Hello,

We build machine-tending and washing cells for small machine shops and sell them from a catalogue. We need a small six-axis robot arm that stands on the cell's table, handles parts of up to 5 kg and works in coolant spray. The controller exists and stands in its own cabinet, so we only need the arm. We expect to sell 1,500 a year.

The arm must reach 892 mm from the waist's axis to the centre of the wrist. It carries 5 kg with the load's centre up to 100 mm from the tool flange, either ahead of it or to one side. Waist, shoulder and elbow turn at 270 degrees a second, forearm roll and wrist bend at 450, and the flange at 720. The waist covers at least 300 degrees. The tool should return to a taught point within 0.05 mm. If power fails, the loaded arm must stay where it is, and an overrun at full speed must not wreck it.

Our fitters lift the arm onto the table, so it should weigh no more than 29 kg. The foot may cover 220 x 260 mm, and our tables have four M10 threads at 160 x 200 mm. Tools fit ISO 9409-1-31.5-4-M5. The arm has to be sealed to IP67, and no cable or hose may run outside it between foot and forearm, because chips catch there.

The cabinet supplies 200 V three-phase, 500 W on average, and 24 V, through one size 16B connector of 72 poles. The cell has air at 5 bar, and the arm should switch three double-acting grippers close to the tool.

Without the controller, an arm should cost us no more than 7,500 euros to make. Which processes and suppliers you use is up to you.

Regards

The designer's answer:

**What each joint has to hold**

I start with the reach. A shoulder 75 mm ahead of the waist, an upper arm of 400 mm, an elbow offset of 75 mm and a forearm of 410 mm give 75 + 400 + √(75² + 410²) = 892 mm. The offset carries the forearm above the elbow axis, so it can fold over the upper arm.

The worst rest position is the arm stretched out level. I estimate the moving links at 9.2 kg (upper arm), 3.3 kg (elbow), 5.0 kg (forearm) and 1.5 kg (wrist), all with their drives. The payload puts 5 · 9.81 · 0.997 = 49 N m on the shoulder and the links add about 72, so J2 holds 121 N m. The elbow holds about 49 N m. J4 and J5 see 9.4 N m each, and J6 sees 5 · 9.81 · 0.1 = 4.9 N m.

The return to 0.05 mm settles the reducers. One arcminute of play in a planetary gear at the waist is 0.26 mm at 892 mm, so every joint gets a strain wave reducer with a crossed roller output bearing.

For J2 I choose size 25 at 120:1 with a 500 W motor. At 3,000 rpm the motor gives 1.59 N m, and 1.59 · 121 · 0.72 = 138 N m at the joint. Size 32 would be more comfortable, but scaled from the 110 mm unit it is about 141 mm across, and the shoulder barrel is 132. J3 has 200 W and size 20 at 100:1, rated 55 N m. J4 and J5 have 100 W and size 17, rated 17 and 18 N m. J6 has 100 W and size 14, rated 9 N m.

J1 carries no weight in its turning direction, only inertia: about 11 kg m² stretched out. Its peak of 178 N m brings that to 270 degrees a second in 0.3 s. At the asked speeds the motors run at 5,100 to 6,200 rpm, which goes into their order.

Every motor has a spring-applied brake. J2's holds 1.8 · 121 = 218 N m at the joint against the 121 needed, and the others have more in hand. The motors' ratings add up to 1,500 W against a mean supply of 500 W, so full power is for short moves, and the brakes can hold the arm in pauses.

**Thirteen lines through the waist**

Nothing may run outside, so the harness decides the layout. It has six power lines, six encoder lines, a tool cable, an air tube and an earth wire.

J1's two lines end in the base, and the other 13 rise on the waist's axis through a hollow reducer. A hollow motor would keep that drive in one line, but the price asks for ordinary motors. So the J1 motor hangs beside the axis in the base and drives through ground gears of 40 and 56 teeth. A core 10 mm off centre, twisted 170 degrees over 470 mm of free length, needs only 1 mm more length.

Shoulder, elbow and wrist are forks. A one-sided joint would be lighter, but it puts the whole sideways moment on the reducer's bearing and leaves no free side for the lines. In a fork the reducer takes the left side, and a hollow stub in a ball bearing takes the right. At J2 and J3 the harness passes through that stub. The stub goes in last, with 0.4 mm of room at its seat, and is screwed down where its bearing centres it, so it puts no side load on the reducer.

J2's motor lies on its axis in the wide barrel. J3's can't: behind the reducer's wall, a 78 mm motor would end 1 mm short of the stub that the harness comes in by. The J3 motor therefore lies lower in the upper arm and drives by a 12 mm belt under the left cover. J4 has a short belt to its hollow reducer. The J5 and J6 motors lie across the forearm, with a belt down each flank, and a mitre pair in the wrist body turns J6. A J6 motor in the wrist would add 0.45 kg at the far end and 72 mm of length in an 85 mm body. The cost of my choice is that J5 also turns J6's input, which the controller has to correct.

The motors' lines and the tool cable part at latching couplers on steel brackets behind covers. Three 5/2 valves sit in the forearm under a flanged manifold, so no joint under air pressure lies on the casting.

**Links that can be cast and kept dry**

The upper arm fits in a block of 172 x 132 x 513 mm, which is 31 kg of aluminium. Milling that away 1,500 times a year can't meet the price, and pressure die casting doesn't allow the sand cores that hollow links need. I use gravity die castings in A356 with 5 mm walls, 1.5 degrees of draft and 1.5 mm of stock on the milled faces. Covers are cast with 3 mm skins. Flat caps and the belt drives' motor plates are laser cut, and shafts, carriers and stubs are turned.

The forearm is three castings because of its screws. The root is bolted to the J4 output through its open front, and the forked forearm has to be screwed from behind. A spacer between them takes the forearm's screws on the bench, then goes onto the root with four long M5 screws from outside.

The eight M6 screws between J1 and turret matter most. At the reducer's tilting limit of about 258 N m the hardest-pulled one sees 4 · 258 / (8 · 0.056) = 2.3 kN, well below the 9 kN of preload that its cast seat bears (44 mm² at about 200 MPa). J2's stop would pull it with 18 kN, so J1's new ring needs stronger screws too.

Cast covers press a 1 mm nitrile gasket to 0.8 mm. The round caps and the elbow's front plate lie metal to metal on O-rings. The idle stubs are hardened stainless 420, because their seal tracks stand in the wet.

For overruns, J1 and J3 have steel pins with a thin neck that bends. J1's 10 mm neck yields at about 10³/6 · 900 = 150 N m, or 8.3 kN at its 18 mm lever. A bent pin is drawn by the thread in its tip and replaced; at J1 the turret has to come off for that. J2 lands on urethane buffers; I estimate 105 J in 8 mm, still to be tested. That averages 13 kN, which at the rear buffer's 155 mm lever tilts J1's roller ring with 2.0 kN m, against its limit of 258 N m.

**Building it and getting back in**

The J1 drive is built aside and lowered into the base, then the turret is bolted on. The upper arm with its J2 drive goes between the cheeks; dowel, centring plug and screws follow, then the stub. Elbow and wrist go in the same way. Belts are tensioned by sliding the motor plates, the harness is clamped with each axis at mid-travel, and the covers close last. A shim behind each mitre gear is chosen for every arm.

Cells, couplers and the J3, J5 and J6 motors lie under covers. The J1 and J2 drives come out only after the turret or the upper arm is lifted off. Changing the J4 belt means unpinning the forearm's lines, because the belt goes round them.

**Against the email**

The lighter castings, J1's stronger ring and screws, its closer gears and the stops asked for below aren't in the model that follows yet, and all of them hold up its release.

- Reach: met, 892 mm.
- Payload: met at rest on every axis. J3 is tightest, at 49 of 55 N m, and J2 holds 121 of 138, so full load at full reach suits only a small share of a cycle.
- Speeds: met by the ratios, if the motors reach 6,200 rpm and J2's torque curve still shows 121 / (121 · 0.72) = 1.4 N m at 5,400. J1's roller ring carries about 139 N m at rest and passes its limit in the hardest move: J2's peak, 24 kg of arm and load on the shoulder's 75 mm, and 315 N outward at 0.156 m make at least 217 + 18 + 49 = 284 N m against 258. Until the ring is stronger, the controller must not give J2 its peak at full reach and full waist speed.
- Waist travel: met, 340 degrees.
- Return to a point: to be tested. J1's gears alone can play 0.1 / (28 · 81) · 892 = 0.04 mm, so their backlash must be cut first.
- Holding without power: met by the brakes' ratings.
- Overrun: to be tested on J3. Missed on J1 if the motor still pushes: its pin takes 150 · 0.91 = 136 J up to 52 degrees, where the lug slips over it, but the arm brings ½ · 11 · 4.71² = 122 J and the motor's rated 110 N m another 31 J over 0.28 rad of waist travel. The pin must be sized anew for both. Missed on J2 by the sum above: with 139 N m on J1's ring at rest, its stops would need 105 / (258 - 139) = 0.88 rad, or 51 degrees, to stay within the limit. J1 needs a stronger roller ring, and J2's stops a longer way to match it, which costs travel. Missed on J4 and J5, which have no stops: an overrun there twists the forearm's lines or drives the wrist against its fork. Both need stops sized for 450 degrees a second, and J4 then turns less than a full circle.
- Mass: missed. My estimate is 32 kg against 29. The castings must lose 3 kg and whatever J1's new ring and the stops add, with their stiffness worked out anew; until then a hoist lifts the arm by M8 eyebolts in the turret's cheeks, with the upper arm laid back in a third sling, or the arm tips over.
- Foot and bolts: met, 196 x 236 mm with holes at 160 x 200.
- Tool flange and connector: met, four M5 on 31.5 mm and a size 16B of 72 poles.
- IP67: to be tested. With seven screws the shoulder's cable cover would have gaps of up to 131 mm, so it has nine, at most 89 mm apart. The longest gaps left are 108 mm, on the forearm's covers and the connector panel, the first places I would look for a leak. First castings also need an X-ray, since small voids are likely at heavy spots such as under the connector panel. Nitrile, urethane and paint must be soaked in the cell's coolant.
- No lines outside: met.
- 500 W mean supply: to be tested on a real cycle.
- Air: three valves fitted; flow to be tested.
- Cost: not costed, so the 7,500 euros aren't shown; quotes for all parts must come before release. Ordinary motors in three sizes, die-cast links and laser-cut plates serve it.

design.py (build123d, millimetres) builds the pieces and their assembly, and ends with product, the parts list, where each made piece names the folder of its shop programs. Its other words: bodies: what moves as one, the first standing still; joins: how the copies of a body hold; joints: a tree, each at 0 in the pose drawn; couples: gears, screws, belts and cables; cables: drawn only; order: each copy with the way it comes from, and how far; show: about six seconds of the product at work; stands: false if it is held, hung or bolted down; mounted: what a wall, door or bench holds; yearly: how many are made in a year; spec: the ratings, loads, sizes and flows of such a product; drives: what moves each axis; tools: tool points with their payload. Part 1 of 5:

FILE: design.py
import math
from functools import cache

from build123d import *


# ---------------------------------------------------------------- axes
SHOULDER_Y, SHOULDER_Z = -75, 330
UPPER_ARM, ELBOW_OFFSET, FOREARM, FLANGE = 400, 75, 410, 80
POSE = {"J1": 7.5, "J2": -28.5, "J3": -22.5, "J4": 172, "J5": 66, "J6": 0}  # from upper arm upright, forearm level
TRAVEL = {"J1": (-170, 170), "J2": (-100, 130), "J3": (-175, 70), "J4": (-190, 190), "J5": (-120, 120), "J6": (-360, 360)}

# ---------------------------------------------------------------- castings, covers and screws in general
WALL, SKIN, STOCK = 5, 3, 1.5  # links, covers, machining stock
DRAFT = math.tan(math.radians(1.5))
LEAD_IN, PLAY, TIGHT = 0.5, 0.02, 0.06  # chamfers; off a pilot's diameter; on a pressed tube's
EDGE_BREAK = 0.3  # milled off the castings' cut edges that a hand meets
GRIP, SLIP = 0.008, 0.02  # off a bearing's seat (N7); off its journal, which slides in: no bearing is pressed through its balls
FLOAT = 0.4  # round an idle stub, which its bearing centres before it is screwed down
BLEND, WIDE_BLEND = 4, 12  # where two bodies of a casting meet; round the upper arm's foot and its scoop
GASKET, SEAM = 1, 0.8  # nitrile sheet, and what is left of it under a cover
FACE_CORD, FACE_GROOVE = 2, (2.7, 1.5)  # O-rings under plates that are screwed down metal to metal: cord; width and depth of the groove
FACE_RINGS = {"J2 stub": 50, "Cap": 70, "Front plate": 84}  # their bores, which lie on the groove's inner wall
PITCH = {3: 0.5, 4: 0.7, 5: 0.8, 6: 1, 8: 1.25, 10: 1.5}
CLEAR = {3: 3.4, 4: 4.5, 5: 5.5, 6: 6.6, 10: 11}
HEAD = {3: 5.5, 4: 7, 5: 8.5, 6: 10}
KEY = {3: 2.5, 4: 3, 5: 4, 6: 5}
O = "centre"  # in an outline: (u, v, r) is a rounded corner, (u, v, r, O) a circle that the outline is drawn round


def circle_of(count, d, start=0):
    """Places evenly spaced on a bolt circle."""
    return [(d / 2 * math.cos(math.radians(start + 360 * k / count)), d / 2 * math.sin(math.radians(start + 360 * k / count))) for k in range(count)]


def polar(r, angle):
    return circle_of(1, 2 * r, angle)[0]


def corners_of(u, v, at=(0, 0)):
    return [(at[0] + a * u, at[1] + b * v) for a, b in ((1, 1), (-1, 1), (-1, -1), (1, -1))]


def rectangle(u0, u1, v0, v1, r):
    return [(u0, v0, r), (u1, v0, r), (u1, v1, r), (u0, v1, r)]


# ---------------------------------------------------------------- bought drives
# Reducers and motors have the sizes of their class, and are built to order with these lengths, shafts and bolt circles
# Strain wave units, z = 0 on the face that the outer ring lies on. screws: (count, thread, circle, first angle); hub: the wave generator's z.
# end: the screw that holds the wave generator on its shaft, and the side that the shaft comes from; the others are hollow.
# pin: diameter, radius and angle of the dowel that clocks the output. All have the long flexspline, which runs down into the pilot.
# rollers: their height, where they lie under the output's threads and not beside them
REDUCERS = {
    "J1": dict(size=25, ratio=80, d=110, ring=16, pilot=84, sunk=5, out=86, high=28, plate=10, centre=40, fixed=(8, 5, 100, 22.5), driven=(8, 6, 56, 22.5), pin=(5, 28, 270), bore=29, shaft=38, hub=(-24, 27), end=None, grams=1700),
    "J2": dict(size=25, ratio=120, d=110, ring=16, pilot=84, sunk=5, out=86, high=26, plate=10, centre=30, fixed=(8, 5, 100, 22.5), driven=(12, 5, 56, 15), pin=(5, 20, 270), bore=14, shaft=26, hub=(-3, 13), end=(5, -1), grams=1300),
    "J3": dict(size=20, ratio=100, d=84, ring=14, pilot=66, sunk=5, out=68, high=24, plate=5, centre=30, fixed=(8, 4, 76, 22.5), driven=(8, 4, 60, 22.5), pin=(5, 30, 90), bore=10, shaft=20, hub=(2, 17), end=(4, 1), grams=780),
    "J4": dict(size=17, ratio=50, d=80, ring=14, pilot=62, sunk=5, out=62, high=30, plate=6, centre=27, fixed=(8, 3, 73, 22.5), driven=(6, 4, 52, 0), pin=(4, 26, 90), bore=19, shaft=25, hub=(-20, 29), end=None, grams=780),
    "J5": dict(size=17, ratio=80, d=80, ring=9, pilot=62, sunk=10, out=62, high=14, plate=3, centre=25, fixed=(8, 3, 73, 22.5), driven=(6, 4, 52, 0), pin=(4, 26, 150), bore=8, shaft=16, hub=(-6, 6), end=(3, 1), grams=480),
    "J6": dict(size=14, ratio=50, d=70, ring=15, pilot=50, sunk=7.5, out=54, high=16, plate=3, centre=20, fixed=(12, 3, 63, 15), driven=(6, 3, 47, 0), pin=(4, 23.5, 90), bore=8, shaft=15, hub=(-3, 10), end=(3, -1), rollers=6, grams=410),
}
DOWEL_IN, SHANK_GRIP = {4: 5, 5: 8}, 0.02  # how deep a dowel of that diameter goes in; on a diamond pin's shank
DOWEL_ROOM, DOWEL_SLIP, PULL_THREAD = 0.5, 0.01, {4: 2, 5: 3}  # under a dowel in a reducer; off a pull dowel's diameter (g6); the thread that it is drawn by
GREASE_PORTS = {"J1": polar(28, 45), "J3": polar(22.5, 270), "J4": polar(24.5, 45)}  # under the round cap, the belt cover and the elbow cover
HUB_WEB, END_PLATE = 3, 4
# Servo motors, z = 0 on the flange, shaft toward +z. stack, brake, encoder: their lengths behind it; holds: the brake's N m.
MOTORS = {
    500: dict(frame=60, ear=6.5, stack=56, brake=20, encoder=16, rotor=36, pilot=50, screws=(4, 5, 70, 45), shaft=14, race=7, reach=21, holds=1.8, grams=1350),
    200: dict(frame=60, ear=6.5, stack=42, brake=20, encoder=16, rotor=31, pilot=50, screws=(4, 5, 70, 45), shaft=14, race=7, reach=21, holds=1.3, grams=1000),
    100: dict(frame=40, ear=5, stack=39, brake=17, encoder=16, rotor=21, pilot=30, screws=(2, 3, 46, 45), shaft=8, race=4, reach=12, holds=0.32, grams=450),
}
MOTOR_SEAL = (14, 24, 3)  # in the 500 W motors, whose faces stand in grease
LEAD_SUNK, LEAD_U, GROMMET = 11, 8, (9, 3)  # two flying leads leave a flat on the encoder's cap
CAP_TURN = {"J1": 90, "J2": 0, "J3": 90, "J4": 180, "J5": 0, "J6": 0}  # the side that they leave by
MOTOR_OF = {"J1": 500, "J2": 500, "J3": 200, "J4": 100, "J5": 100, "J6": 100}
KEY_ON = {6: 2, 8: 2, 10: 3, 14: 5, 25: 3, 38: 5}  # width of the parallel key in a shaft of that diameter; the two largest are hollow
PARALLEL_KEYS = {2: (1.2, 8), 3: (1.8, 10), 5: (3, 16)}  # DIN 6885 A: depth in the shaft, and length
KEY_ROOM = 0.2  # over a key, in its hub
R1, R2, R3, R4, R5, R6 = REDUCERS.values()

# ---------------------------------------------------------------- belts, carriers and input shafts
TOOTH_FORMS = {3: dict(groove=0.9, deep=1.25, line=0.38, back=1.2), 5: dict(groove=1.55, deep=2.2, line=0.57, back=1.7)}  # HTD 3M and 5M
BELTS = {"J3": (5, 12, 20, 24, 170), "J4": (3, 6, 24, 36, 34), "J5": (3, 6, 24, 24, 105), "J6": (3, 6, 24, 24, 156)}  # pitch, width, motor's teeth, driven teeth, centres
# Pulleys stand on their hub. teeth: count, from, to; screw: thread, length, height. Only those on the motors have flanges.
PULLEYS = {
    "small": dict(pitch=3, teeth=(24, 1.3, 8.3), bore=8, hub=10.4, rim=0.8, screw=(3, 4, 4.8), turn=0),
    "wrist": dict(pitch=3, teeth=(24, 1.3, 9), bore=6, hub=8.8, rim=0, screw=(3, 4, 4.8), turn=0),
    "J4": dict(pitch=3, teeth=(36, 7, 14), bore=25, hub=38, rim=0, screw=(4, 5, 3.5), turn=5),
    "J3 motor": dict(pitch=5, teeth=(20, 5.5, 18.5), bore=14, hub=24, rim=1, screw=(4, 4, 12), turn=0),
    "J3": dict(pitch=5, teeth=(24, 1, 14.5), bore=8, hub=12.4, rim=0, screw=(4, 6, 7.5), turn=0),
}
BEARINGS = {"696": (6, 15, 5), "688": (8, 16, 5), "608": (8, 22, 7), "6800": (10, 19, 5), "6805": (25, 37, 7), "6808": (40, 52, 7), "6812": (60, 78, 10)}
CARRIER_T = 3
# Carriers and their shafts, z = 0 under the carrier's flange. nose: diameter, length; high: the other end; the shaft's sizes are along z.
# bearings, keys: at the nose, and at the other end. seal: between the two bearings, where the shaft passes from grease to a belt.
CARRIERS = {
    "J3": dict(flange=68, nose=(30 - PLAY / 2, 14), high=7.5, bearings=("6800", "608"), seal=(10, 17, 5), screws=R3["driven"], shaft=(-28, 22), collar=(-15.5, -14), keys=(-22, 15), tapped=(4, -1)),
    "J5": dict(flange=60, nose=(25 - PLAY / 2, 11.5), high=CARRIER_T, bearings=("688", "696"), seal=(8, 14, 3), screws=R5["driven"], shaft=(-22, 12), collar=(-13, -11.5), keys=(-17.5, 7.5), tapped=(3, -1)),
    "cross": dict(flange=60, nose=(25 - SLIP, 20), high=CARRIER_T, bearings=("688", "696"), seal=(8, 14, 3), screws=R5["driven"], shaft=(-33, 12), collar=(-21.5, -20), keys=(-26, 7.5), tapped=None),
    "J6": dict(flange=39.5, nose=(20 - PLAY / 2, 19.5), high=CARRIER_T, bearings=("688", "688"), seal=None, screws=(4, 3, 32, 45), shaft=(-31, 21), collar=(3, 11), keys=(-24, 16), tapped=(3, 1)),
}
SEAL_LEAD, LIP_CONE = (0.3, 1), 1.8  # lead-ins to DIN 3760: of the seal's bore, on the radius and along the axis; the length of the cone on its shaft
O_RING, O_GROOVE = 1.5, (2.1, 1.15)  # cord round the J1 and J2 pilots; width and depth of its groove

# ---------------------------------------------------------------- stops
STOPS = {"J1": dict(shank=14, sunk=30, neck=10, high=30), "J3": dict(shank=12, sunk=24, neck=7, high=19)}
PIN_GRIP, PIN_SHOULDER = 0.025, 1  # on the shank; the cone up to the neck
PIN_THREAD = {"J1": (5, 6), "J3": (4, 6)}  # in the tip, to draw the pin by
STOP_CAP = (10, 13)  # on the pin of J3
# Each J2 buffer takes 105 J in 8 mm, and the arm is then still clear of the turret
BUFFER_L, BUFFER_W, BUFFER_H, BUFFER_SCREWS, BUFFER_THREAD = 80, 24, 20, [(-20, 0), (20, 0)], 8.5
J2_STOPS = [(-1, 131.5, 53, 32), (1, -101, 155, 40)]  # side of the upper arm, angle and height at which it lands flat, depth of its rib there
RIB_T = 8

# ---------------------------------------------------------------- harness and what holds it
LINES = {  # diameter, place across the bundle and in its thickness, and how many of its corners the line follows
    "J1 power": (6, 0, 0, 0), "J2 power": (6, 8.8, 0, 7), "J3 power": (6, -8.8, 0, 7),  # six cores of 0.75 mm2
    "J4 power": (4.5, 0, 0, 11), "J5 power": (4.5, 4, 2.3, 16), "J6 power": (4.5, -4, -2.3, 16),  # six of 0.5 mm2
    "J1 encoder": (3.5, 0, 0, 0), "J2 encoder": (3.5, 7.2, 4.7, 7), "J3 encoder": (3.5, -7.2, 4.7, 7),  # five of 0.14 mm2, screened
    "J4 encoder": (3.5, -7.2, -4.7, 11), "J5 encoder": (3.5, 0, 4.2, 16), "J6 encoder": (3.5, 0, -4.2, 16),
    "tool": (4.5, -4, 2.3, 16), "air": (4, 4, -2.3, 16), "earth": (2.6, 7.2, -4.7, 3),  # 19 of 0.14 mm2; tube; one of 1.5 mm2
}
# Steel saddles, with their width and height inside, squeeze a sponge liner onto the lines. A bundle fills its liner to 85%, as tight as it packs.
SADDLES = {"Wide saddle": (27, 15), "Harness saddle": (19, 14), "Line saddle": (45, 10), "Twin saddle": (18, 7.5)}
LINER_T, LINER_L, LINER_GRIP = 2.5, 10, 0.8  # round a bundle; along it; off the diameter of a single line
PEG_AT, PEG_SLOT = 10, (6.2, 4)  # a coupler's barbed peg: how far it stands from the harness's end, and the slot that it snaps into
BRACKET_T, BRACKET_K = 2, 0.38
# Each bracket is a tab (v under 0) and a shelf (v counted from the bend's end), folded up or down on a radius of one thickness.
# runs: the way of the lines on the shelf; saddle: its name and place.
BRACKETS = {
    "base": dict(fold=-1, runs=90, thread=5, screws=[(-30, -10), (30, -10)], saddle=("Wide saddle", 0, 43),
                 outline=[(-50, -17, 4), (37, -17, 4), (37, -3, 4), (24, -3, 1.5), (24, 50, 4), (-24, 50, 3), (-24, 72, 4), (-50, 72, 4)]),
    "upper arm": dict(fold=-1, runs=0, thread=3, screws=[(-20, -11), (20, -11)], saddle=("Line saddle", -15, 36),
                      outline=[(-27, -17, 3), (-10, -17, 3), (-10, 3, 2), (13, 3, 2), (13, -17, 3), (27, -17, 3), (27, 8, 5), (18, 68, 4), (-21, 68, 4), (-27, 8, 5)]),
    "elbow": dict(fold=1, runs=0, thread=3, screws=[(-19, -6.5), (5, -6.5)], saddle=("Twin saddle", -21, 20.5), outline=rectangle(-26, 12, -11.5, 40, 3)),
    "forearm": dict(fold=1, runs=180, thread=3, screws=[(-17, -8), (-17, -24)], saddle=None,
                    outline=[(-23, -29, 4), (-11, -29, 4), (9, -6, 4), (9, 65, 4), (-7, 65, 4), (-7, -3, 1.5), (-23, -3, 3)]),
}
# Latching wire-to-wire connectors: width, height, mated length, and what they are. No kind mates with another.
# The forearm's lines pass the J4 guard tube with bare contacts, which are then clicked into their housings.
COUPLER_KINDS = {
    "Power coupler": (14, 10, 32, "6 poles, pitch 4.2, 600 V 13 A"),
    "Wrist power coupler": (9, 7, 26, "6 poles, pitch 2.5, 250 V 5 A"),
    "Encoder coupler": (7, 6, 22, "5 poles and screen, pitch 2, 50 V 2 A"),
    "Tool coupler": (10, 6, 22, "20 poles, pitch 1, 50 V 1 A"),
}
PARTED = {  # where each line parts, behind a cover: link, kind of coupler, and its peg's place on that link's bracket
    "J1 power": ("base", "Power coupler", (-32, 60)), "J1 encoder": ("base", "Encoder coupler", (-44, 60)),
    "J2 power": ("upper arm", "Power coupler", (2, 28.5)), "J2 encoder": ("upper arm", "Encoder coupler", (2, 17)),
    "J3 power": ("upper arm", "Power coupler", (2, 43.5)), "J3 encoder": ("upper arm", "Encoder coupler", (2, 55)),
    "J4 power": ("elbow", "Wrist power coupler", (-4, 16)), "J4 encoder": ("elbow", "Encoder coupler", (-4, 26)),
    "J5 power": ("forearm", "Wrist power coupler", (0, 48)), "J5 encoder": ("forearm", "Encoder coupler", (0, 58)),
    "J6 power": ("forearm", "Wrist power coupler", (0, 16)), "J6 encoder": ("forearm", "Encoder coupler", (0, 26)),
    "tool": ("forearm", "Tool coupler", (0, 37)),
}

# ---------------------------------------------------------------- base
FOOT_W, FOOT_L, FOOT_H, FOOT_HOLES = 196, 236, 15, corners_of(80, 100)  # four M10 bolts
FOOT_PAD, FOOT_RELIEF = 36, 4  # the left edge locates the robot by a pad at each end
COLUMN_R, BASE_H, DECK = 95, 157, 12
REAR_W, REAR_Y, REAR_H = 124, 113, 139
PANEL_Z, PANEL_W, PANEL_H, PANEL_T = 78, 120, 114, 4
PANEL_SCREWS = [(u, v) for u in (-54, 54) for v in (-50, 10, 50)]
PANEL_WINDOW = rectangle(-46, 46, -49, 49, 11)
BATTERY_X, BATTERY_Z, BATTERY_W, BATTERY_H, BATTERY_LID_H = 89, 61, 118, 86, 9
BATTERY_SCREWS = corners_of(53.5, 37.5)
BATTERY_WINDOW = rectangle(-54.5, 54.5, -29, 29, 5.5)
HOLDER_SCREWS = [(s * 35, s * 33.5) for s in (-1, 1)]
CHUCK_D, CHUCK_H = 180, 6  # ring cast on top to hold the base by, and milled off
CASE_D, CASE_T, CASE_PILOT, CASE_SCREWS = 176, 8, 146, (6, 6, 162, 0)  # J1 gear case
J1_TEETH, J1_MODULE, J1_GEAR_Z, J1_GEAR_W, BACKLASH = (40, 56), 1, 142, 10, 0.05  # pinion, wheel
PINION_HUB, WHEEL_HUB = (26, 6.5), (50, 7)
PINION_HOLE = 43  # passes the pinion, and leaves the gear case's wall its land on the plate
J1_MOTOR_Y = -J1_MODULE * sum(J1_TEETH) / 2
J1_PLATE_Z, J1_PLATE_T = 132, 6
J1_Z = BASE_H + CASE_T
J1_PLATE_SCREWS, J1_DOWELS = [(-37, -40), (37, -40), (-30, 24), (30, 24)], [(-35, -20), (35, -20)]
DOWEL_SLOT = 0.5  # the second dowel lies in a slot that is so much longer each way
J1_STOP_R, J1_STOP_BOSS, J1_LUG_W, J1_LUG_Z = 83, 30, 14, 176
PILOT_DEPTH = 5  # of the gear case; the stop pin's boss stands in under it
GEAR_PLUG = (23, 0)  # for grease, reached behind the connector panel
BRACKET_BEND = 34  # of the bracket that holds the harness before its loop
CASE_EARTHS, TURRET_EARTH = [(22, 56), (6, 58)], (0, 26)  # an M4 screw for each end of an earth wire
TAG_T, TAG_H, TAG_OUT, LOCK_WASHER = 0.8, 11, -6.1, (8, 0.8)  # their terminals and washers
CELL_D, CELL_L, CELL_X = 26.2, 50, -6.5  # LR14, shut in by the lid
CONNECTOR_V, CONNECTOR_CUT, CONNECTOR_SCREWS, HOUSING_H, HOOD_H, HOOD_W = -18, (86, 35), corners_of(51.5, 16), 24, 70, 93.5  # Han 16B cut-out and holes
GLANDS = [(-21.5, 0), (21.5, 0)]
AIR_PORT, VENT_PORT = (34, 15), (34, 37)
BOARD_AT, BOARD_W, BOARD_H, BOARD_T, BOARD_POSTS, POST_H = (-10.5, 24), 64, 40, 1.6, corners_of(28, 16), 10
ENCODER_PLUGS = [(u, v) for v in (11, 1.5) for u in (-15, 0, 15)]
SIGNAL_PLUG, BATTERY_PLUG = (-8, -10), (14, -10)

# ---------------------------------------------------------------- turret
SKIRT_R, SKIRT_Z, TURRET_Z, TURRET_TOP, TURRET_FRONT = 97, 158.5, 197, 233, -78
SHOULDER_R, CHEEK_X, LEFT_X, RIGHT_X = 66, 78, 121, -108
TURRET_SIDE = [(-84, TURRET_Z, 9), (64, TURRET_Z, 9), (64, 226, 14), (SHOULDER_Y, SHOULDER_Z, SHOULDER_R, O)]
TURRET_FLOOR, FLOOR_RIM, SPOT_D = J1_Z + R1["high"] + 10, 199.5, 11  # the floor is thickest at the reducer
WELL_D, CAP_D, CAP_T, CAP_SINK, CAP_SCREWS = 68, 91, 3, 1, (4, 3, 81, 7)
TOP_CAP_TURN = 38  # the cap over J1 has its screws out of the upper arm's way
J2_WELL_X = CHEEK_X + 9
TOOLING_HOLES = circle_of(2, 54)  # hold the turret on its fixture
EYE_X, EYE_SEAT, EYE_SINK, EYE_THREAD = 94, 21, 1.5, 17  # for M8 eyebolts, DIN 580 or JIS B 1168
SHOULDER_COVER_H = 19
SHOULDER_SCREWS = [(SHOULDER_Y + 58.5 * math.cos(math.radians(a)), SHOULDER_Z + 58.5 * math.sin(math.radians(a))) for a in (50, 122, 182)] + [(-100, 246), (-76, 205), (-32, 205), (55, 205), (28, 271.5), (-2.8, 323)]
J2_IDLE, J2_SEAL = BEARINGS["6812"], (60, 75, 7)
J2_SEAL_X, J2_IDLE_X = -79.5, -87.5
TURRET_BEND, SADDLE_WAY = (0, 216), 73  # where the harness turns up the right cheek, and how far on it is clamped
J2_STUB_PILOT, J2_STUB_FLOOR, J2_STUB_SCREWS = 31, 5, (6, 4, 41, 0)
JACK_THREAD = 4  # two in the flange of each idle stub push it off its seat

# ---------------------------------------------------------------- upper arm, about J2
BARREL_X, ELBOW_R, PRONG_X = CHEEK_X - 1, 47.5, 65
ARM_LEFT, ARM_RIGHT, COLUMN_X = 95, -BARREL_X, 72
BLOCK_Z, STEP_Z, WINDOW_Z, SCOOP_Z = 179, 200, 277, 205
SILL_Y, SILL_Z = -22, 267.5  # behind its front ridge the window's floor drops, to let the elbow swing over backward
TAPER = math.radians(2.55)


def half_depth(z):
    """Front and back of the upper arm lean in from the shoulder barrel to the elbow's."""
    return ELBOW_R / math.cos(TAPER) + (UPPER_ARM - z) * math.tan(TAPER)


ARM_SIDE = [(-half_depth(STEP_Z), STEP_Z, 5), (-28, BLOCK_Z, 14), (28, BLOCK_Z, 14), (half_depth(STEP_Z), STEP_Z, 5), (0, UPPER_ARM, ELBOW_R, O)]
BELT_COVER_H, CABLE_COVER_H, COVER_SEAT = 27, 18, 6
BELT_COVER_SCREWS = [(s * (half_depth(z) - 7), z) for z in (206, 298, 400) for s in (-1, 1)] + [(0, BLOCK_Z + 7), (0, UPPER_ARM + ELBOW_R - 7)]
CABLE_COVER_WELLS = [(s * (half_depth(365) - 9), 365) for s in (-1, 1)]  # screws inside the cover's edge
CABLE_COVER_SCREWS = [(s * (half_depth(z) - 7), z) for z in (206, 272) for s in (-1, 1)] + CABLE_COVER_WELLS + [(0, UPPER_ARM + ELBOW_R - 7)]
PAD_X, PAD_Z, PAD_HOLES = COLUMN_X + 2, 96, 54
J2_X = CHEEK_X - R2["high"]
ADAPTER_T, ADAPTER_PILOT, ADAPTER_NOSE = 8, 90, 3
J2_SEAT_X = J2_X - ADAPTER_T
J2_MOTOR_X = J2_SEAT_X - ADAPTER_NOSE
BELT_FLOOR_X, J3_MOTOR_Z, J3_PLATE_T = 74, UPPER_ARM - BELTS["J3"][4], 5
J3_PLATE_SCREWS = corners_of(36.5, 12)
ARM_TOOLING = circle_of(2, J2_STUB_SCREWS[2], 30) + [(s * 20, 203) for s in (-1, 1)]  # hold the arm on its fixture, and lie inside the stub's O-ring and the cover's gasket
J3_IDLE, J3_SEAL = BEARINGS["6808"], (40, 52, 6)
SADDLE_AT, ARM_BRACKET_Z = (1.6, 290), 257  # under the cable cover
J3_STUB_D, J3_STUB_X, J3_STUB_SCREWS = 62, -72, (4, 4, 52, 45)

# ---------------------------------------------------------------- elbow housing, about J3
ELBOW_X, BOX_X, BOX_FRONT, BOX_TOP, BOX_REAR, BOX_CHIN = PRONG_X - 1, 56, -70, 129, 72, 24
SLOPE = 99  # the rear cover lies on the plane y + z = SLOPE
J3_X = PRONG_X - R3["high"]
FRONT_T, FRONT_SCREWS = 3, [(-44, 42), (44, 42), (-39, -39), (39, -39)]
J4_Y = -52
J1_TUBE, J4_TUBE = (27, 24), (18, 15)  # guard tubes for the harness, outside and bore; that of J2 is like J1's
WRAP_L, WRAP_BORE, WRAP_GRIP, BEAD = 10, 12, 1.5, 0.3  # the cast hole squeezes the wrap onto the lines; the bead keeps the J4 tube in
J4_PLATE_Y, J4_MOTOR_DROP, PLATE_T = -30.5, BELTS["J4"][4], 3
J4_PLATE_SCREWS = [(s * 31, v) for s in (-1, 1) for v in (-22, 22)]
SEAT_REACH = 58  # the cutter for the plate's seats passes the J3 reducer's wall
STOP_PIN, STOP_X, STOP_BOSS = (-52, 36), BOX_X + 1, 24
ELBOW_BRACKET_V = 17.5  # on the J4 motor's plate, over the axis
ELBOW_COVER_W, ELBOW_COVER_L = 2 * BOX_X - 5, 134
ELBOW_COVER_SCREWS = [(s * 47, v) for s in (-1, 1) for v in (-58.5, -5, 58.5)]

# ---------------------------------------------------------------- forearm, about J4 where it crosses the elbow's offset
ROOT_Y, ROOT_STEP, ROOT_END = -79, -124, -171
FORE_X, FORE_H, CROWN_X, CROWN_R, WRIST_R = 44, 51, 57.8, 165, 42
FORK_X, FORK_Y, FORK_APEX, RECESS_X, ROOM_X = 36, -333, -361, 41, 35
FORE_SIDE = [(ROOT_END, -FORE_H, 3), (ROOT_END, FORE_H, 3), (-312, FORE_H, 1100), (-FOREARM, 0, WRIST_R, O), (-312, -FORE_H, 1100)]
FORE_SCREWS = [(-FOREARM - 36, 0)] + [(y, s * z) for y, z in ((-426, 32), (-387, 38), (-348, 41.5), (-286, 44.5), (-178, 44.5)) for s in (-1, 1)]
FORE_BOSSES = [(-408, s * 32) for s in (-1, 1)]
FORE_SEAT = 4.7
ROOT_PILOT, ROOT_SCREWS, ROOT_FLOOR, ROOT_SINK = 88, corners_of(49.5, 17), 7, 6  # the screws lie beside the forearm, under its covers' ends
SPACER_PILOT, SPACER_SCREWS, SPACER_WALL, SPIGOT_H = 56, circle_of(4, 68, 45), 8, 3
ROOT_DOWEL, SPACER_DOWEL, PIN_BOSS, REAR_HOLE = (50, 0), (0, 34), 9, 44  # blind holes shut the two pins in
J5_MOTOR_Y, J6_MOTOR_Y = -FOREARM + BELTS["J5"][4], -FOREARM + BELTS["J6"][4]
WRIST_PLATE_SCREWS = corners_of(14, 28)
FORE_BRACKET_AT = (-215, -28)  # in the window on the side of the J5 belt
SOCKET_Y, PORTS_X, PORTS_Y, PORT_PITCH = -297, 12, -236, 15
SOCKET_W, SOCKET_SCREWS = 27, corners_of(10, 10)
# The valves' manifold shuts a window in the forearm from outside, so that no joint under air pressure lies on the casting.
VALVE_Y, VALVE_SEAT, VALVE_FLANGE = -233, FORE_H - 1, 3
VALVE_RING, VALVE_LAND = 72, 1  # the bore of the O-ring that is laid round the window, and the metal between the two
VALVE_PLATE, VALVE_WINDOW, VALVE_SCREWS = rectangle(-35, 35, -44, 44, 6), rectangle(-29, 29, -29, 29, 5.5), corners_of(27, 37)
VALVE_STATIONS = [PORTS_Y - VALVE_Y + k * PORT_PITCH for k in (-1, 0, 1)]
PORTS = [(PORTS_X + s * 4.5, v + s * 3.5) for v in VALVE_STATIONS for s in (-1, 1)]
EXHAUST, AIR_FEED = (PORTS_X, 23.5), (2, 22.5)
MANIFOLD_H, VALVE_SIZE = 7, (56, 10, 16)  # under the flange; a valve with its coil

# ---------------------------------------------------------------- wrist, about J5
J5_X = FORK_X - R5["high"]
WRIST_X, NECK_R, WAIST_R, COLLAR_Y, J6_Y, J6_CARRIER_Y = -34, 36.5, 33, -39.5, -53, -39
J5_IDLE, J5_SEAL = BEARINGS["6805"], (25, 37, 5)
J6_CARRIER_SCREWS, J6_SEAT = CARRIERS["J6"]["screws"], round(CARRIERS["J6"]["nose"][0])
GREASE_PLUGS = [(0, -43.5, NECK_R), (11, 0, WRIST_R + 0.5)]  # x, y, and the radius that they lie on
BEVEL_TEETH, BEVEL_BACK = 20, 19  # mitre gears of module 1
SHIM = (8, 10, 0.5)  # behind each; chosen from 0.1 to 0.9 thick, in steps of 0.05, until the teeth bear in the middle with 0.05 to 0.1 of backlash
SPIGOT_D, SPIGOT_L, TOOL_CIRCLE, TOOL_RECESS, TOOL_PIN = 40, 6, 31.5, 20, 5  # ISO 9409-1-31.5-4-M5
FLANGE_D, FLANGE_H, FLANGE_SINK = 56, FLANGE + J6_Y - R6["high"], (6, 3.2)  # its own screws are sunk
FLANGE_T = FLANGE_H - SPIGOT_L


# ================================================================ sketches and features that many pieces share
def rounds(points, grow=0, least=1.5):
    """The arcs of a counter-clockwise outline, moved out by grow: centre, radius (negative in a hollow corner), and the normals before and after."""
    centres, sizes = [Vector(p[0], p[1]) for p in points], [p[2] if len(p) > 3 else 0 for p in points]
    sides = []
    for k, (a, r) in enumerate(zip(centres, sizes)):
        run = centres[(k + 1) % len(points)] - a
        lean, way = (r - sizes[(k + 1) % len(points)]) / run.length, run.normalized()
        normal = way * lean + Vector(way.Y, -way.X) * math.sqrt(1 - lean * lean)
        sides.append((normal, normal.dot(a) + r + grow))
    arcs = []
    for k, p in enumerate(points):
        (m, a), (n, b) = sides[k - 1], sides[k]
        turn = m.cross(n).Z
        if len(p) > 3:
            arcs.append((centres[k], p[2] + grow, m, n))
            continue
        r = max(p[2] + grow, least) if turn > 0 else min(grow - p[2], -least)
        arcs.append((Vector((a - r) * n.Y - (b - r) * m.Y, (b - r) * m.X - (a - r) * n.X) / turn, r, m, n))
    return arcs


def outline(points, grow=0, least=1.5):
    """A face bounded by straights and tangent arcs."""
    arcs, edges = rounds(points, grow, least), []
    for (c, r, m, n), (c2, r2, _, _) in zip(arcs, arcs[1:] + arcs[:1]):
        edges.append(Edge.make_tangent_arc(c + m * r, Vector(-m.Y, m.X), c + n * r))
        edges.append(Edge.make_line(c + n * r, c2 + n * r2))
    return Face(Wire(edges))


def prism(plane, points, start, end, grow=0):
    return Solid.extrude(plane.offset(start) * outline(points, grow), plane.z_dir * (end - start))


def drafted(plane, points, *levels, least=1.5):
    """A solid through one outline at several (height, grow): walls with draft."""
    return Solid.make_loft([(plane.offset(h) * outline(points, grow, least)).outer_wire() for h, grow in levels], ruled=True)


def turned(*profile, plane=Plane.XY):
    """A solid of revolution about the plane's normal, from points (radius, height)."""
    return plane * Solid.revolve(Face(Wire.make_polygon([(r, 0, z) for r, z in profile])), 360, Axis.Z)


def disc(d, start, end, plane=Plane.XY):
    return Solid.make_cylinder(d / 2, end - start, plane.offset(start))


def block(x0, x1, y0, y1, z0, z1):
    return Solid.make_box(x1 - x0, y1 - y0, z1 - z0, Plane((x0, y0, z0)))


def at_height(shape, plane, height):
    """The edges that lie flat at that height above the plane."""
    return [e for e in shape.edges() if all(abs(plane.to_local_coords(e @ t).Z - height) < 1e-3 for t in (0, 0.3, 0.7))]


def eased(solid, plane, height, radius):
    return solid.fillet(radius, at_height(solid, plane, height))


def blended(a, b):
    """Two bodies as one, with a fillet along their seam."""
    both = (a + b).solid()
    return both.fillet(BLEND, new_edges(a, b, combined=both))


def sink(tool, plane, places):
    add([plane * Pos(u, v) * tool for u, v in places], mode=Mode.SUBTRACT)


def bore(plane, d, depth, places=((0, 0),), lead=LEAD_IN, above=4):
    """A flat-floored seat with a lead-in at its mouth; the cutter clears what stands above it."""
    mouth = [(d / 2, -lead), (d / 2 + lead, 0), (d / 2 + lead, above)] if lead else [(d / 2, above)]
    sink(turned((0, -depth), (d / 2, -depth), *mouth, (0, above)), plane, places)


def drill(plane, d, depth, places):
    sink(disc(d, -depth, 2), plane, places)


def tap(plane, thread, depth, places):
    """Blind threads; the tap drill goes two pitches deeper and ends in its point."""
    core, deep = (thread - PITCH[thread]) / 2, depth + 2 * PITCH[thread]
    sink(turned((0, -deep - core * 0.36), (core, -deep), (core, -depth), (thread / 2, -depth), (thread / 2, 2), (0, 2)), plane, places)


def reaming_drill(d):
    return round(d - (0.5 if d > 13 else 0.2), 1)


def ream(plane, d, depth, places):
    """Blind holes for pins; the drill goes deeper and ends in its point."""
    core = reaming_drill(d) / 2
    sink(turned((0, -depth - 1 - core * 0.36), (core, -depth - 1), (core, -depth), (d / 2, -depth), (d / 2, 1), (0, 1)), plane, places)


def bolts(screws):
    return circle_of(screws[0], screws[2], screws[3])


def dowel_at(r):
    return [polar(*r["pin"][1:])]


def jack_holes(screws):
    """Across the bolt circle, each between two screws."""
    return circle_of(2, screws[2], 90)


def ring_groove(plane, name):
    (wide, deep), r = FACE_GROOVE, FACE_RINGS[name] / 2
    add(turned((r, -deep), (r + wide, -deep), (r + wide, 1), (r, 1), plane=plane), mode=Mode.SUBTRACT)


def saddle_screws(name):
    return [(s * (SADDLES[name][0] / 2 + 5.5), 0) for s in (-1, 1)]


def left(x, y=0, z=0):
    """A face that looks to +x; its u and v are y and z."""
    return Plane((x, y, z), x_dir=(0, 1, 0), z_dir=(1, 0, 0))


def right(x, y=0, z=0):
    """A face that looks to -x; its u and v are y and -z."""
    return Plane((x, y, z), x_dir=(0, 1, 0), z_dir=(-1, 0, 0))


def front(y, x=0, z=0):
    """A face that looks to -y; its u and v are x and z."""
    return Plane((x, y, z), x_dir=(1, 0, 0), z_dir=(0, -1, 0))


def rear(y, x=0, z=0):
    """A face that looks to +y; its u and v are -x and z."""
    return Plane((x, y, z), x_dir=(-1, 0, 0), z_dir=(0, 1, 0))


def top(z, x=0, y=0):
    return Plane((x, y, z))


def under(z, x=0, y=0):
    """A face that looks down; its u and v are x and -y."""
    return Plane((x, y, z), x_dir=(1, 0, 0), z_dir=(0, 0, -1))


def key_outline(width):
    return [(0, s * (PARALLEL_KEYS[width][1] - width) / 2, width / 2, O) for s in (-1, 1)]


def key_floor(shaft, z=0):
    """Keys lie on the +x side of their shaft; z is the key's middle."""
    return left(shaft / 2 - PARALLEL_KEYS[KEY_ON[shaft]][0], 0, z)


def key_top(shaft):
    return key_floor(shaft).origin.X + KEY_ON[shaft]


def keyslot(shaft, z):
    return prism(key_floor(shaft, z), key_outline(KEY_ON[shaft]), 0, 4)


def keyway(shaft, low, high):
    return block(0, key_top(shaft) + KEY_ROOM, -KEY_ON[shaft] / 2, KEY_ON[shaft] / 2, low, high)


# Two dimples face each other across each joint at its zero, well within one motor turn; the encoder gives the rest
MARK_D, MARK_DEPTH = 2.5, 1.2
ZERO_MARKS = {
    "base": [right(-COLUMN_R, 0, BASE_H - 5)],
    "turret": [right(0.5 - SKIRT_R, 0, SKIRT_Z + 5), front(SHOULDER_Y - SHOULDER_R, CHEEK_X + 4, SHOULDER_Z)],
    "upper arm": [front(-SHOULDER_R, BARREL_X - 3), rear(ELBOW_R, -PRONG_X - 4, UPPER_ARM)],
    "elbow": [rear(ELBOW_R, 3.5 - ELBOW_X), top(BOX_TOP + 1.5, 0, BOX_FRONT + 4)],
    "root": [top(FORE_H - 1, 0, ROOT_Y - 5)],
    "forearm": [under(-WRIST_R, 3.5 - FORE_X, -FOREARM)],
    "wrist": [under(-WRIST_R - 0.5, WRIST_X + 4), under(-NECK_R, 0, J6_Y + 3)],
    "flange": [front(-FLANGE_D / 2, 0, FLANGE_T / 2)],
}


def zero_marks(piece):
    r = MARK_D / 2
    add([turned((0, -MARK_DEPTH - r * 0.6), (r, -MARK_DEPTH), (r, 2), (0, 2), plane=face) for face in ZERO_MARKS[piece]], mode=Mode.SUBTRACT)


def flipped(places):
    return [(u, -v) for u, v in places]


def mirrored(points):
    """An outline as seen from its other side."""
    return [(p[0], -p[1], *p[2:]) for p in reversed(points)]


def opening(points, screws, rim=WALL, boss=6):
    """What a rim and its screw bosses leave open."""
    inside = outline(points, -rim, 4)
    face = inside.cut(*[Face(Wire.make_circle(boss, top(0, u, v))) for u, v in screws]).faces().sort_by(SortBy.AREA)[-1]
    return face.fillet_2d(3, [v for v in face.vertices() if any(abs(math.hypot(v.X - a, v.Y - b) - boss) < 1e-3 for a, b in screws) and inside.outer_wire().distance_to(v) < 1e-3])


# ================================================================ base
def battery_outline():
    return rectangle(-BATTERY_W / 2, BATTERY_W / 2, -BATTERY_H / 2, BATTERY_H / 2, 6)


def foot_outline():
    return rectangle(-FOOT_W / 2, FOOT_W / 2, -FOOT_L / 2, FOOT_L / 2, 3)


@cache
def base_outside():
    """As cast: drawn upward from the underside of the foot."""
    high, boss_h = BASE_H + 1, BATTERY_Z + BATTERY_H / 2 + 1
    panel_box = eased(drafted(Plane.XY, rectangle(-REAR_W / 2, REAR_W / 2, 0, REAR_Y + STOCK, 5), (0, REAR_H * DRAFT), (REAR_H, 0)), Plane.XY, REAR_H, 3)
    battery_box = eased(drafted(Plane.XY, rectangle(0, BATTERY_X + STOCK, -BATTERY_W / 2 - 1, BATTERY_W / 2 + 1, 4), (0, boss_h * DRAFT), (boss_h, 0)), Plane.XY, boss_h, 1.5)
    foot = drafted(Plane.XY, foot_outline(), (-STOCK, 2 * STOCK + FOOT_H * DRAFT), (FOOT_H, 2 * STOCK))
    with BuildPart() as body:
        add(turned((0, 0), (COLUMN_R + high * DRAFT, 0), (COLUMN_R, high), (CHUCK_D / 2, high), (CHUCK_D / 2 - 0.2, BASE_H + CHUCK_H), (CHUCK_D / 2 - WALL, BASE_H + CHUCK_H), (CHUCK_D / 2 - WALL - 0.2, BASE_H + STOCK), (0, BASE_H + STOCK)))
        for solid, radius in ((panel_box, 3), (battery_box, 0), (foot, 1.5)):
            add(solid)
            if radius:
                fillet([e for e in body.edges(Select.NEW) if e.center().Z > 1], radius)
    return body.part


@cache
def base_room():
    boss = BASE_H - STOPS["J1"]["sunk"] - 8
    with BuildPart() as room:
        add(eased(eased(turned((0, 6), (COLUMN_R - WALL + 3.5, 6), (COLUMN_R - WALL, BASE_H - DECK), (0, BASE_H - DECK)), Plane.XY, 6, 4), Plane.XY, BASE_H - DECK, 3))
        add(block(BATTERY_X - 7, FOOT_W, -FOOT_W, FOOT_W, 0, BATTERY_Z + BATTERY_H / 2 + WALL + 2), mode=Mode.SUBTRACT)
        add(prism(rear(0, z=PANEL_Z), rectangle(-REAR_W / 2 + WALL, REAR_W / 2 - WALL, -PANEL_Z + 10, REAR_H - PANEL_Z - WALL - 1, 5), 20, REAR_Y - 12))
        add(prism(rear(0, z=PANEL_Z), PANEL_WINDOW, 20, REAR_Y - 3))
        add(prism(left(0, z=BATTERY_Z), rectangle(-55, 55, 8 - BATTERY_Z, 38, 6), 20, BATTERY_X - 11.5))
        add([disc(12, BATTERY_X - 11.5, BATTERY_X, left(0, u, BATTERY_Z + v)) for u, v in HOLDER_SCREWS], mode=Mode.SUBTRACT)
        add(prism(left(0, z=BATTERY_Z), BATTERY_WINDOW, 20, BATTERY_X - 3))
        add(prism(left(0, z=BATTERY_Z), BATTERY_WINDOW, 20, FOOT_W, -2) & disc(2 * COLUMN_R - 4, 0, BASE_H))
        add(disc(CASE_PILOT - 2 * STOCK, BASE_H - DECK - 1, BASE_H + 20))
        add(eased(disc(J1_STOP_BOSS, boss, BASE_H - PILOT_DEPTH + STOCK, top(0, 0, J1_STOP_R)), Plane.XY, boss, 4), mode=Mode.SUBTRACT)
        add(prism(Plane.XY, rectangle(-33, 33, J1_MOTOR_Y - 33, 0, 11), BASE_H - DECK - 1, BASE_H + 20))  # lets the J1 motor pass
    return room.part


def make_base():
    panel, battery, relief = rear(REAR_Y, z=PANEL_Z), left(BATTERY_X, z=BATTERY_Z), FOOT_L / 2 - FOOT_PAD
    with BuildPart() as base:
        add(base_outside())
        add(base_room(), mode=Mode.SUBTRACT)
        add(prism(Plane.XY, foot_outline(), 0, BASE_H), mode=Mode.INTERSECT)
        add(block(FOOT_W / 2 - FOOT_RELIEF, FOOT_W, -relief, relief, 0, FOOT_H + 2), mode=Mode.SUBTRACT)
        add(block(-FOOT_W, FOOT_W, REAR_Y, FOOT_L, FOOT_H + 2, BASE_H), mode=Mode.SUBTRACT)
        add(block(BATTERY_X, FOOT_W, -FOOT_L, FOOT_L, FOOT_H + 2, BATTERY_Z + BATTERY_H / 2 + 2), mode=Mode.SUBTRACT)
        add([prism(panel, PANEL_WINDOW, -4, 1), prism(battery, BATTERY_WINDOW, -4, 1)], mode=Mode.SUBTRACT)
        bore(top(BASE_H), CASE_PILOT, PILOT_DEPTH)
        ream(top(BASE_H), STOPS["J1"]["shank"], STOPS["J1"]["sunk"] + 0.5, [(0, J1_STOP_R)])
        drill(top(BASE_H), 6, DECK + 0.5, bolts(CASE_SCREWS))
        drill(top(FOOT_H), CLEAR[10], FOOT_H, FOOT_HOLES)
        tap(panel, 4, 8, PANEL_SCREWS)
        tap(battery, 4, 8, BATTERY_SCREWS)
        tap(battery, 3, 5, HOLDER_SCREWS)
        zero_marks("base")
    return base.part


# ================================================================ turret
def turret_block(grow=0):
    """Both cheeks and what lies between them, with draft from the middle."""
    levels = [(x, grow + (CHEEK_X - abs(x)) * DRAFT) for x in (RIGHT_X - STOCK, 0, LEFT_X + grow)]
    plan = [(-200, -200, 5), (LEFT_X + grow, -200, 5), (LEFT_X + grow, 36, 150 + grow), (LEFT_X + grow - 28, 100, 5), (-200, 100, 5)]
    return drafted(Plane.YZ, TURRET_SIDE, *levels, least=4) & prism(Plane.XY, plan, 150, 420)


def cheek_saddle():
    """On the right cheek's cover face, square to the harness."""
    along = (Vector(0, SHOULDER_Y, SHOULDER_Z) - Vector(0, *TURRET_BEND)).normalized()
    return Plane(Vector(RIGHT_X, *TURRET_BEND) + along * SADDLE_WAY, x_dir=(0, along.Z, -along.Y), z_dir=(-1, 0, 0))


def buffer_outline(grow=0):
    return rectangle(-BUFFER_L / 2 - grow, BUFFER_L / 2 + grow, -BUFFER_W / 2 - grow, BUFFER_W / 2 + grow, 5 + grow)


def buffer_seats():
    """Front and rear: each lies parallel to the upper arm's face as that lands on its buffer; v runs to the rear."""
    faces = [(angle, Vector(0, side * half_depth(z), z), Vector(0, side * math.cos(TAPER), math.sin(TAPER))) for side, angle, z, _ in J2_STOPS]
    return [Plane((at + out * BUFFER_H).rotate(Axis.X, angle) + (0, SHOULDER_Y, SHOULDER_Z), x_dir=(1, 0, 0), z_dir=-out.rotate(Axis.X, angle)) for angle, at, out in faces]


def on_seat(seat, y=None, z=None):
    """The y and z of the point on a seat's slope that has the one given."""
    at = seat.origin + seat.y_dir * ((y - seat.origin.Y) / seat.y_dir.Y if z is None else (z - seat.origin.Z) / seat.y_dir.Z)
    return at.Y, at.Z


def deck_line():
    """The top between the cheeks: over the crest of the front seat, level round the cap, and down to the rear seat."""
    (fore, aft), edge = buffer_seats(), CAP_D / 2 + 2
    return [(*on_seat(fore, -edge - 1), 1.5), (-edge - 1, TURRET_TOP - 1, 1.5), (edge, TURRET_TOP - 1, 1.5), (*on_seat(aft, edge), 1.5), (*on_seat(aft, 90), 3), (90, 420, 3), (-170, 420, 3)]


def cap_faces():
    return [top(TURRET_TOP).rotated((0, 0, TOP_CAP_TURN)), left(LEFT_X - CAP_SINK, SHOULDER_Y, SHOULDER_Z)]


def skirt():
    """The round foot, which runs up into the turret as a cone."""
    cone = eased(turned((0, SKIRT_Z), (SKIRT_R, SKIRT_Z), (SKIRT_R - 4, TURRET_Z - 3), (SKIRT_R - 19, TURRET_TOP - 3), (0, TURRET_TOP - 3)), Plane.XY, TURRET_Z - 3, 40)
    return (cone - prism(Plane.YZ, [(-170, TURRET_Z + 8, 3), (*on_seat(buffer_seats()[0], z=TURRET_Z + 8), 3), *deck_line()], -CHEEK_X, CHEEK_X)).solid()


@cache
def turret_cheeks():
    with BuildPart() as body:
        add(turret_block())
        side = body.faces().filter_by(lambda f: f.normal_at().X > 0.8)
        fillet([e for f in side for e in f.edges() if sum(e in g.edges() for g in side) == 1], 7)
    return body.part


@cache
def turret_gap():
    """The room for the upper arm between the cheeks."""
    ways = [(-170, TURRET_Z - 5, 3), (TURRET_FRONT, TURRET_Z - 5, 3), (*on_seat(buffer_seats()[0], TURRET_FRONT), 8), *deck_line()]
    with BuildPart() as gap:
        add(prism(Plane.YZ, ways, -CHEEK_X - 0.5, CHEEK_X + 0.5))
        add(disc(CAP_D + 1, TURRET_TOP - 5, TURRET_TOP + STOCK), mode=Mode.SUBTRACT)
        add(disc(R2["out"] + 2, CHEEK_X - STOCK, CHEEK_X + 2, left(0, SHOULDER_Y, SHOULDER_Z)), mode=Mode.SUBTRACT)
    return gap.part

@cache
def turret_rooms():
    """The room above J1 with both hollow cheeks, and the hollow under the skirt."""
    axis = left(0, SHOULDER_Y, SHOULDER_Z)
    with BuildPart() as cheek:
        add(turret_block(-WALL) & block(CHEEK_X + WALL + 1, LEFT_X, -200, 100, 0, 420))
        add(disc(WELL_D + 8, CHEEK_X, J2_WELL_X + STOCK, axis), mode=Mode.SUBTRACT)
        add(disc(CAP_D, LEFT_X - 11, LEFT_X, axis), mode=Mode.SUBTRACT)
        add(disc(WELL_D - 2 * STOCK, J2_WELL_X + STOCK, LEFT_X + 10, axis))
        add(disc(R2["centre"] - 2 * STOCK, CHEEK_X - 3, LEFT_X, axis))
        add(disc(22, SHOULDER_Z + WELL_D / 2 + 3, 420, top(0, EYE_X, SHOULDER_Y)), mode=Mode.SUBTRACT)
    with BuildPart() as pocket:
        extrude(left(RIGHT_X - 10) * opening(TURRET_SIDE, SHOULDER_SCREWS, WALL + 1, 6.5), amount=10 - RIGHT_X - CHEEK_X - WALL - 1)
        add(disc(J2_IDLE[1] + 11, J2_IDLE_X - J2_IDLE[2] - 1, -CHEEK_X, axis), mode=Mode.SUBTRACT)
        add(disc(22, SHOULDER_Z + J2_IDLE[1] / 2 + 2, 420, top(0, -EYE_X, SHOULDER_Y)), mode=Mode.SUBTRACT)
        add(prism(cheek_saddle(), [(u + math.copysign(1, u), v, 4, O) for u, v in saddle_screws("Wide saddle")], CHEEK_X + RIGHT_X, STOCK), mode=Mode.SUBTRACT)  # rib for the saddle
        add(disc(J2_SEAL[1] - 2 * STOCK, RIGHT_X, -CHEEK_X + 3, axis))
    (fore, aft), roof, step = (seat.offset(-WALL) for seat in buffer_seats()), TURRET_TOP - 1 - WALL, CAP_D / 2 + 2 - WALL
    with BuildPart() as room:
        add(prism(Plane.YZ, rectangle(TURRET_FRONT + WALL, 58, TURRET_FLOOR + 1.5, TURRET_TOP, 4), -CHEEK_X - 10, CHEEK_X + 10))
        cone = turned((0, TURRET_FLOOR + 1), (R1["out"] / 2 + 7, TURRET_FLOOR + 1), (SKIRT_R - 12.5, FLOOR_RIM), (SKIRT_R - 25, TURRET_TOP - 3), (0, TURRET_TOP - 3))
        add(cone & block(-CHEEK_X, CHEEK_X, -SKIRT_R, SKIRT_R, 0, TURRET_TOP))  # leaves each cheek a sill as thick as its wall
        add(prism(Plane.YZ, [(*on_seat(fore, z=190), 2), (95, 190, 2), (*on_seat(aft, 95), 2), (*on_seat(aft, step), 3), (step, roof, 2), (*on_seat(fore, z=roof), 4)], -100, 100), mode=Mode.INTERSECT)
        add([prism(seat, buffer_outline(1), -11, 0) for seat in buffer_seats()], mode=Mode.SUBTRACT)
        add([prism(Plane.XY, rectangle(u - RIB_T / 2, u + RIB_T / 2, y - 26, y + 26, 3), TURRET_Z, TURRET_TOP) for u, _ in BUFFER_SCREWS for y in (-66, 66)], mode=Mode.SUBTRACT)  # carry the buffers
        add(disc(CAP_D, TURRET_TOP - 9, TURRET_TOP), mode=Mode.SUBTRACT)
        add(disc(WELL_D - 2 * STOCK, TURRET_FLOOR + 1, TURRET_TOP + 10))
        add([cheek.part, pocket.part])
    with BuildPart() as hollow:
        add(eased(turned((0, SKIRT_Z - 10), (SKIRT_R - WALL, SKIRT_Z - 10), (SKIRT_R - WALL - 2.5, TURRET_Z - 6), (0, TURRET_Z - 6)), Plane.XY, TURRET_Z - 6, 4))
        lug = [rectangle(-J1_LUG_W / 2, J1_LUG_W / 2, -SKIRT_R, 20 - J1_STOP_R, 3), rectangle(-18, 18, 13 - J1_STOP_R, 25 - J1_STOP_R, 4)]  # of the J1 stop, and its buttress
        add([prism(Plane.XY, plan, J1_LUG_Z, TURRET_Z) for plan in lug], mode=Mode.SUBTRACT)
        add(disc(R1["out"] + 14, TURRET_Z - 7, TURRET_Z), mode=Mode.SUBTRACT)
    return room.part, hollow.part


def make_turret():
    well, idle = left(J2_WELL_X, SHOULDER_Y, SHOULDER_Z), right(J2_IDLE_X - J2_IDLE[2] - 1, SHOULDER_Y, SHOULDER_Z)
    with BuildPart() as turret:
        add(turret_cheeks())
        add(turret_gap(), mode=Mode.SUBTRACT)
        add(skirt())
        add(list(turret_rooms()), mode=Mode.SUBTRACT)
        # J1: pilot for the reducer, screws from above, and the cap over them
        bore(under(TURRET_Z - 7), R1["out"], J1_Z + R1["high"] - TURRET_Z + 7)
        add(disc(CAP_D + 3, TURRET_TOP, TURRET_TOP + 3), mode=Mode.SUBTRACT)
        bore(top(TURRET_TOP), WELL_D, 10, lead=0)
        bore(under(J1_Z + R1["high"]), 32, 12, above=1)
        bore(top(TURRET_FLOOR + 1), SPOT_D, 1, [*bolts(R1["driven"]), TURRET_EARTH], lead=0)
        for d, places in ((CLEAR[6], bolts(R1["driven"])), (CLEAR[5], TOOLING_HOLES), (4, [TURRET_EARTH]), (R1["pin"][0], dowel_at(R1)), (6, [GREASE_PORTS["J1"]])):
            drill(top(TURRET_FLOOR), d, 11, places)
        for seat in buffer_seats():
            tap(seat, 4, BUFFER_THREAD, BUFFER_SCREWS)
        # left cheek: face for the J2 reducer, its screws and the round cap
        add(disc(R2["out"] + 3, CHEEK_X - 3, CHEEK_X, left(0, SHOULDER_Y, SHOULDER_Z)), mode=Mode.SUBTRACT)
        bore(left(LEFT_X, SHOULDER_Y, SHOULDER_Z), WELL_D, LEFT_X - J2_WELL_X, lead=0)
        bore(well, R2["centre"], 14)
        drill(well, CLEAR[5], 14, bolts(R2["driven"]))
        drill(well, R2["pin"][0], 14, dowel_at(R2))
        bore(left(LEFT_X, SHOULDER_Y, SHOULDER_Z), CAP_D + 1, CAP_SINK, lead=0)
        for face in cap_faces():
            ring_groove(face, "Cap")
            tap(face, 3, 6, bolts(CAP_SCREWS))
        # right cheek: cover face, idle bearing and seal
        split(bisect_by=left(RIGHT_X), keep=Keep.TOP)
        bore(idle, J2_IDLE[1] - GRIP, J2_IDLE[2] + 1)
        bore(idle.offset(-J2_IDLE[2] - 1), J2_SEAL[1], 11, above=1)
        tap(right(RIGHT_X), 4, 8, flipped(SHOULDER_SCREWS))
        tap(cheek_saddle(), 3, 6, saddle_screws("Wide saddle"))
        eyes = [(x, SHOULDER_Y) for x in (-EYE_X, EYE_X)]
        bore(top(SHOULDER_Z + SHOULDER_R), EYE_SEAT, EYE_SINK, eyes, lead=0)
        tap(top(SHOULDER_Z + SHOULDER_R - EYE_SINK), 8, EYE_THREAD, eyes)
        zero_marks("turret")
    return turret.part


# ================================================================ upper arm
def column(z0, z1, grow=0):
    """The plain part of the upper arm: flat in front and behind, crowned toward its flanks."""
    wires = []
    for z in (z0, z1):
        deep, flank = half_depth(z), half_depth(z) - 19
        half = [(50, -deep, 45), (COLUMN_X - flank * DRAFT, -flank, 7), (COLUMN_X, 0, 60), (COLUMN_X - flank * DRAFT, flank, 7), (50, deep, 45)]
        wires.append((top(z) * outline(half + [(-u, -v, r) for u, v, r in half], grow, 3)).outer_wire())
    return Solid.make_loft(wires, ruled=True)


def scoop(grow=0):
    """Hollow in the front of the upper arm, into which the forearm folds."""
    radius, lean = 62, math.radians(17)
    way, out = Vector(0, math.sin(lean), math.cos(lean)), Vector(0, -math.cos(lean), math.sin(lean))
    return Solid.make_cylinder(radius + grow, 135, Plane(Vector(0, -half_depth(SCOOP_Z), SCOOP_Z) + out * radius - way * 30, x_dir=out, z_dir=way))


def trough():
    """In the window's floor, behind its front ridge."""
    side = [(SILL_Y - 16, WINDOW_Z + 7, 4), (0, SILL_Z, 12), (75, SILL_Z, 4), (75, WINDOW_Z + 18, 4), (SILL_Y - 16, WINDOW_Z + 18, 4)]
    return eased(eased(prism(Plane.YZ, side, -BOX_X - 5, BOX_X + 5), Plane.YZ, -BOX_X - 5, 3), Plane.YZ, BOX_X + 5, 3)
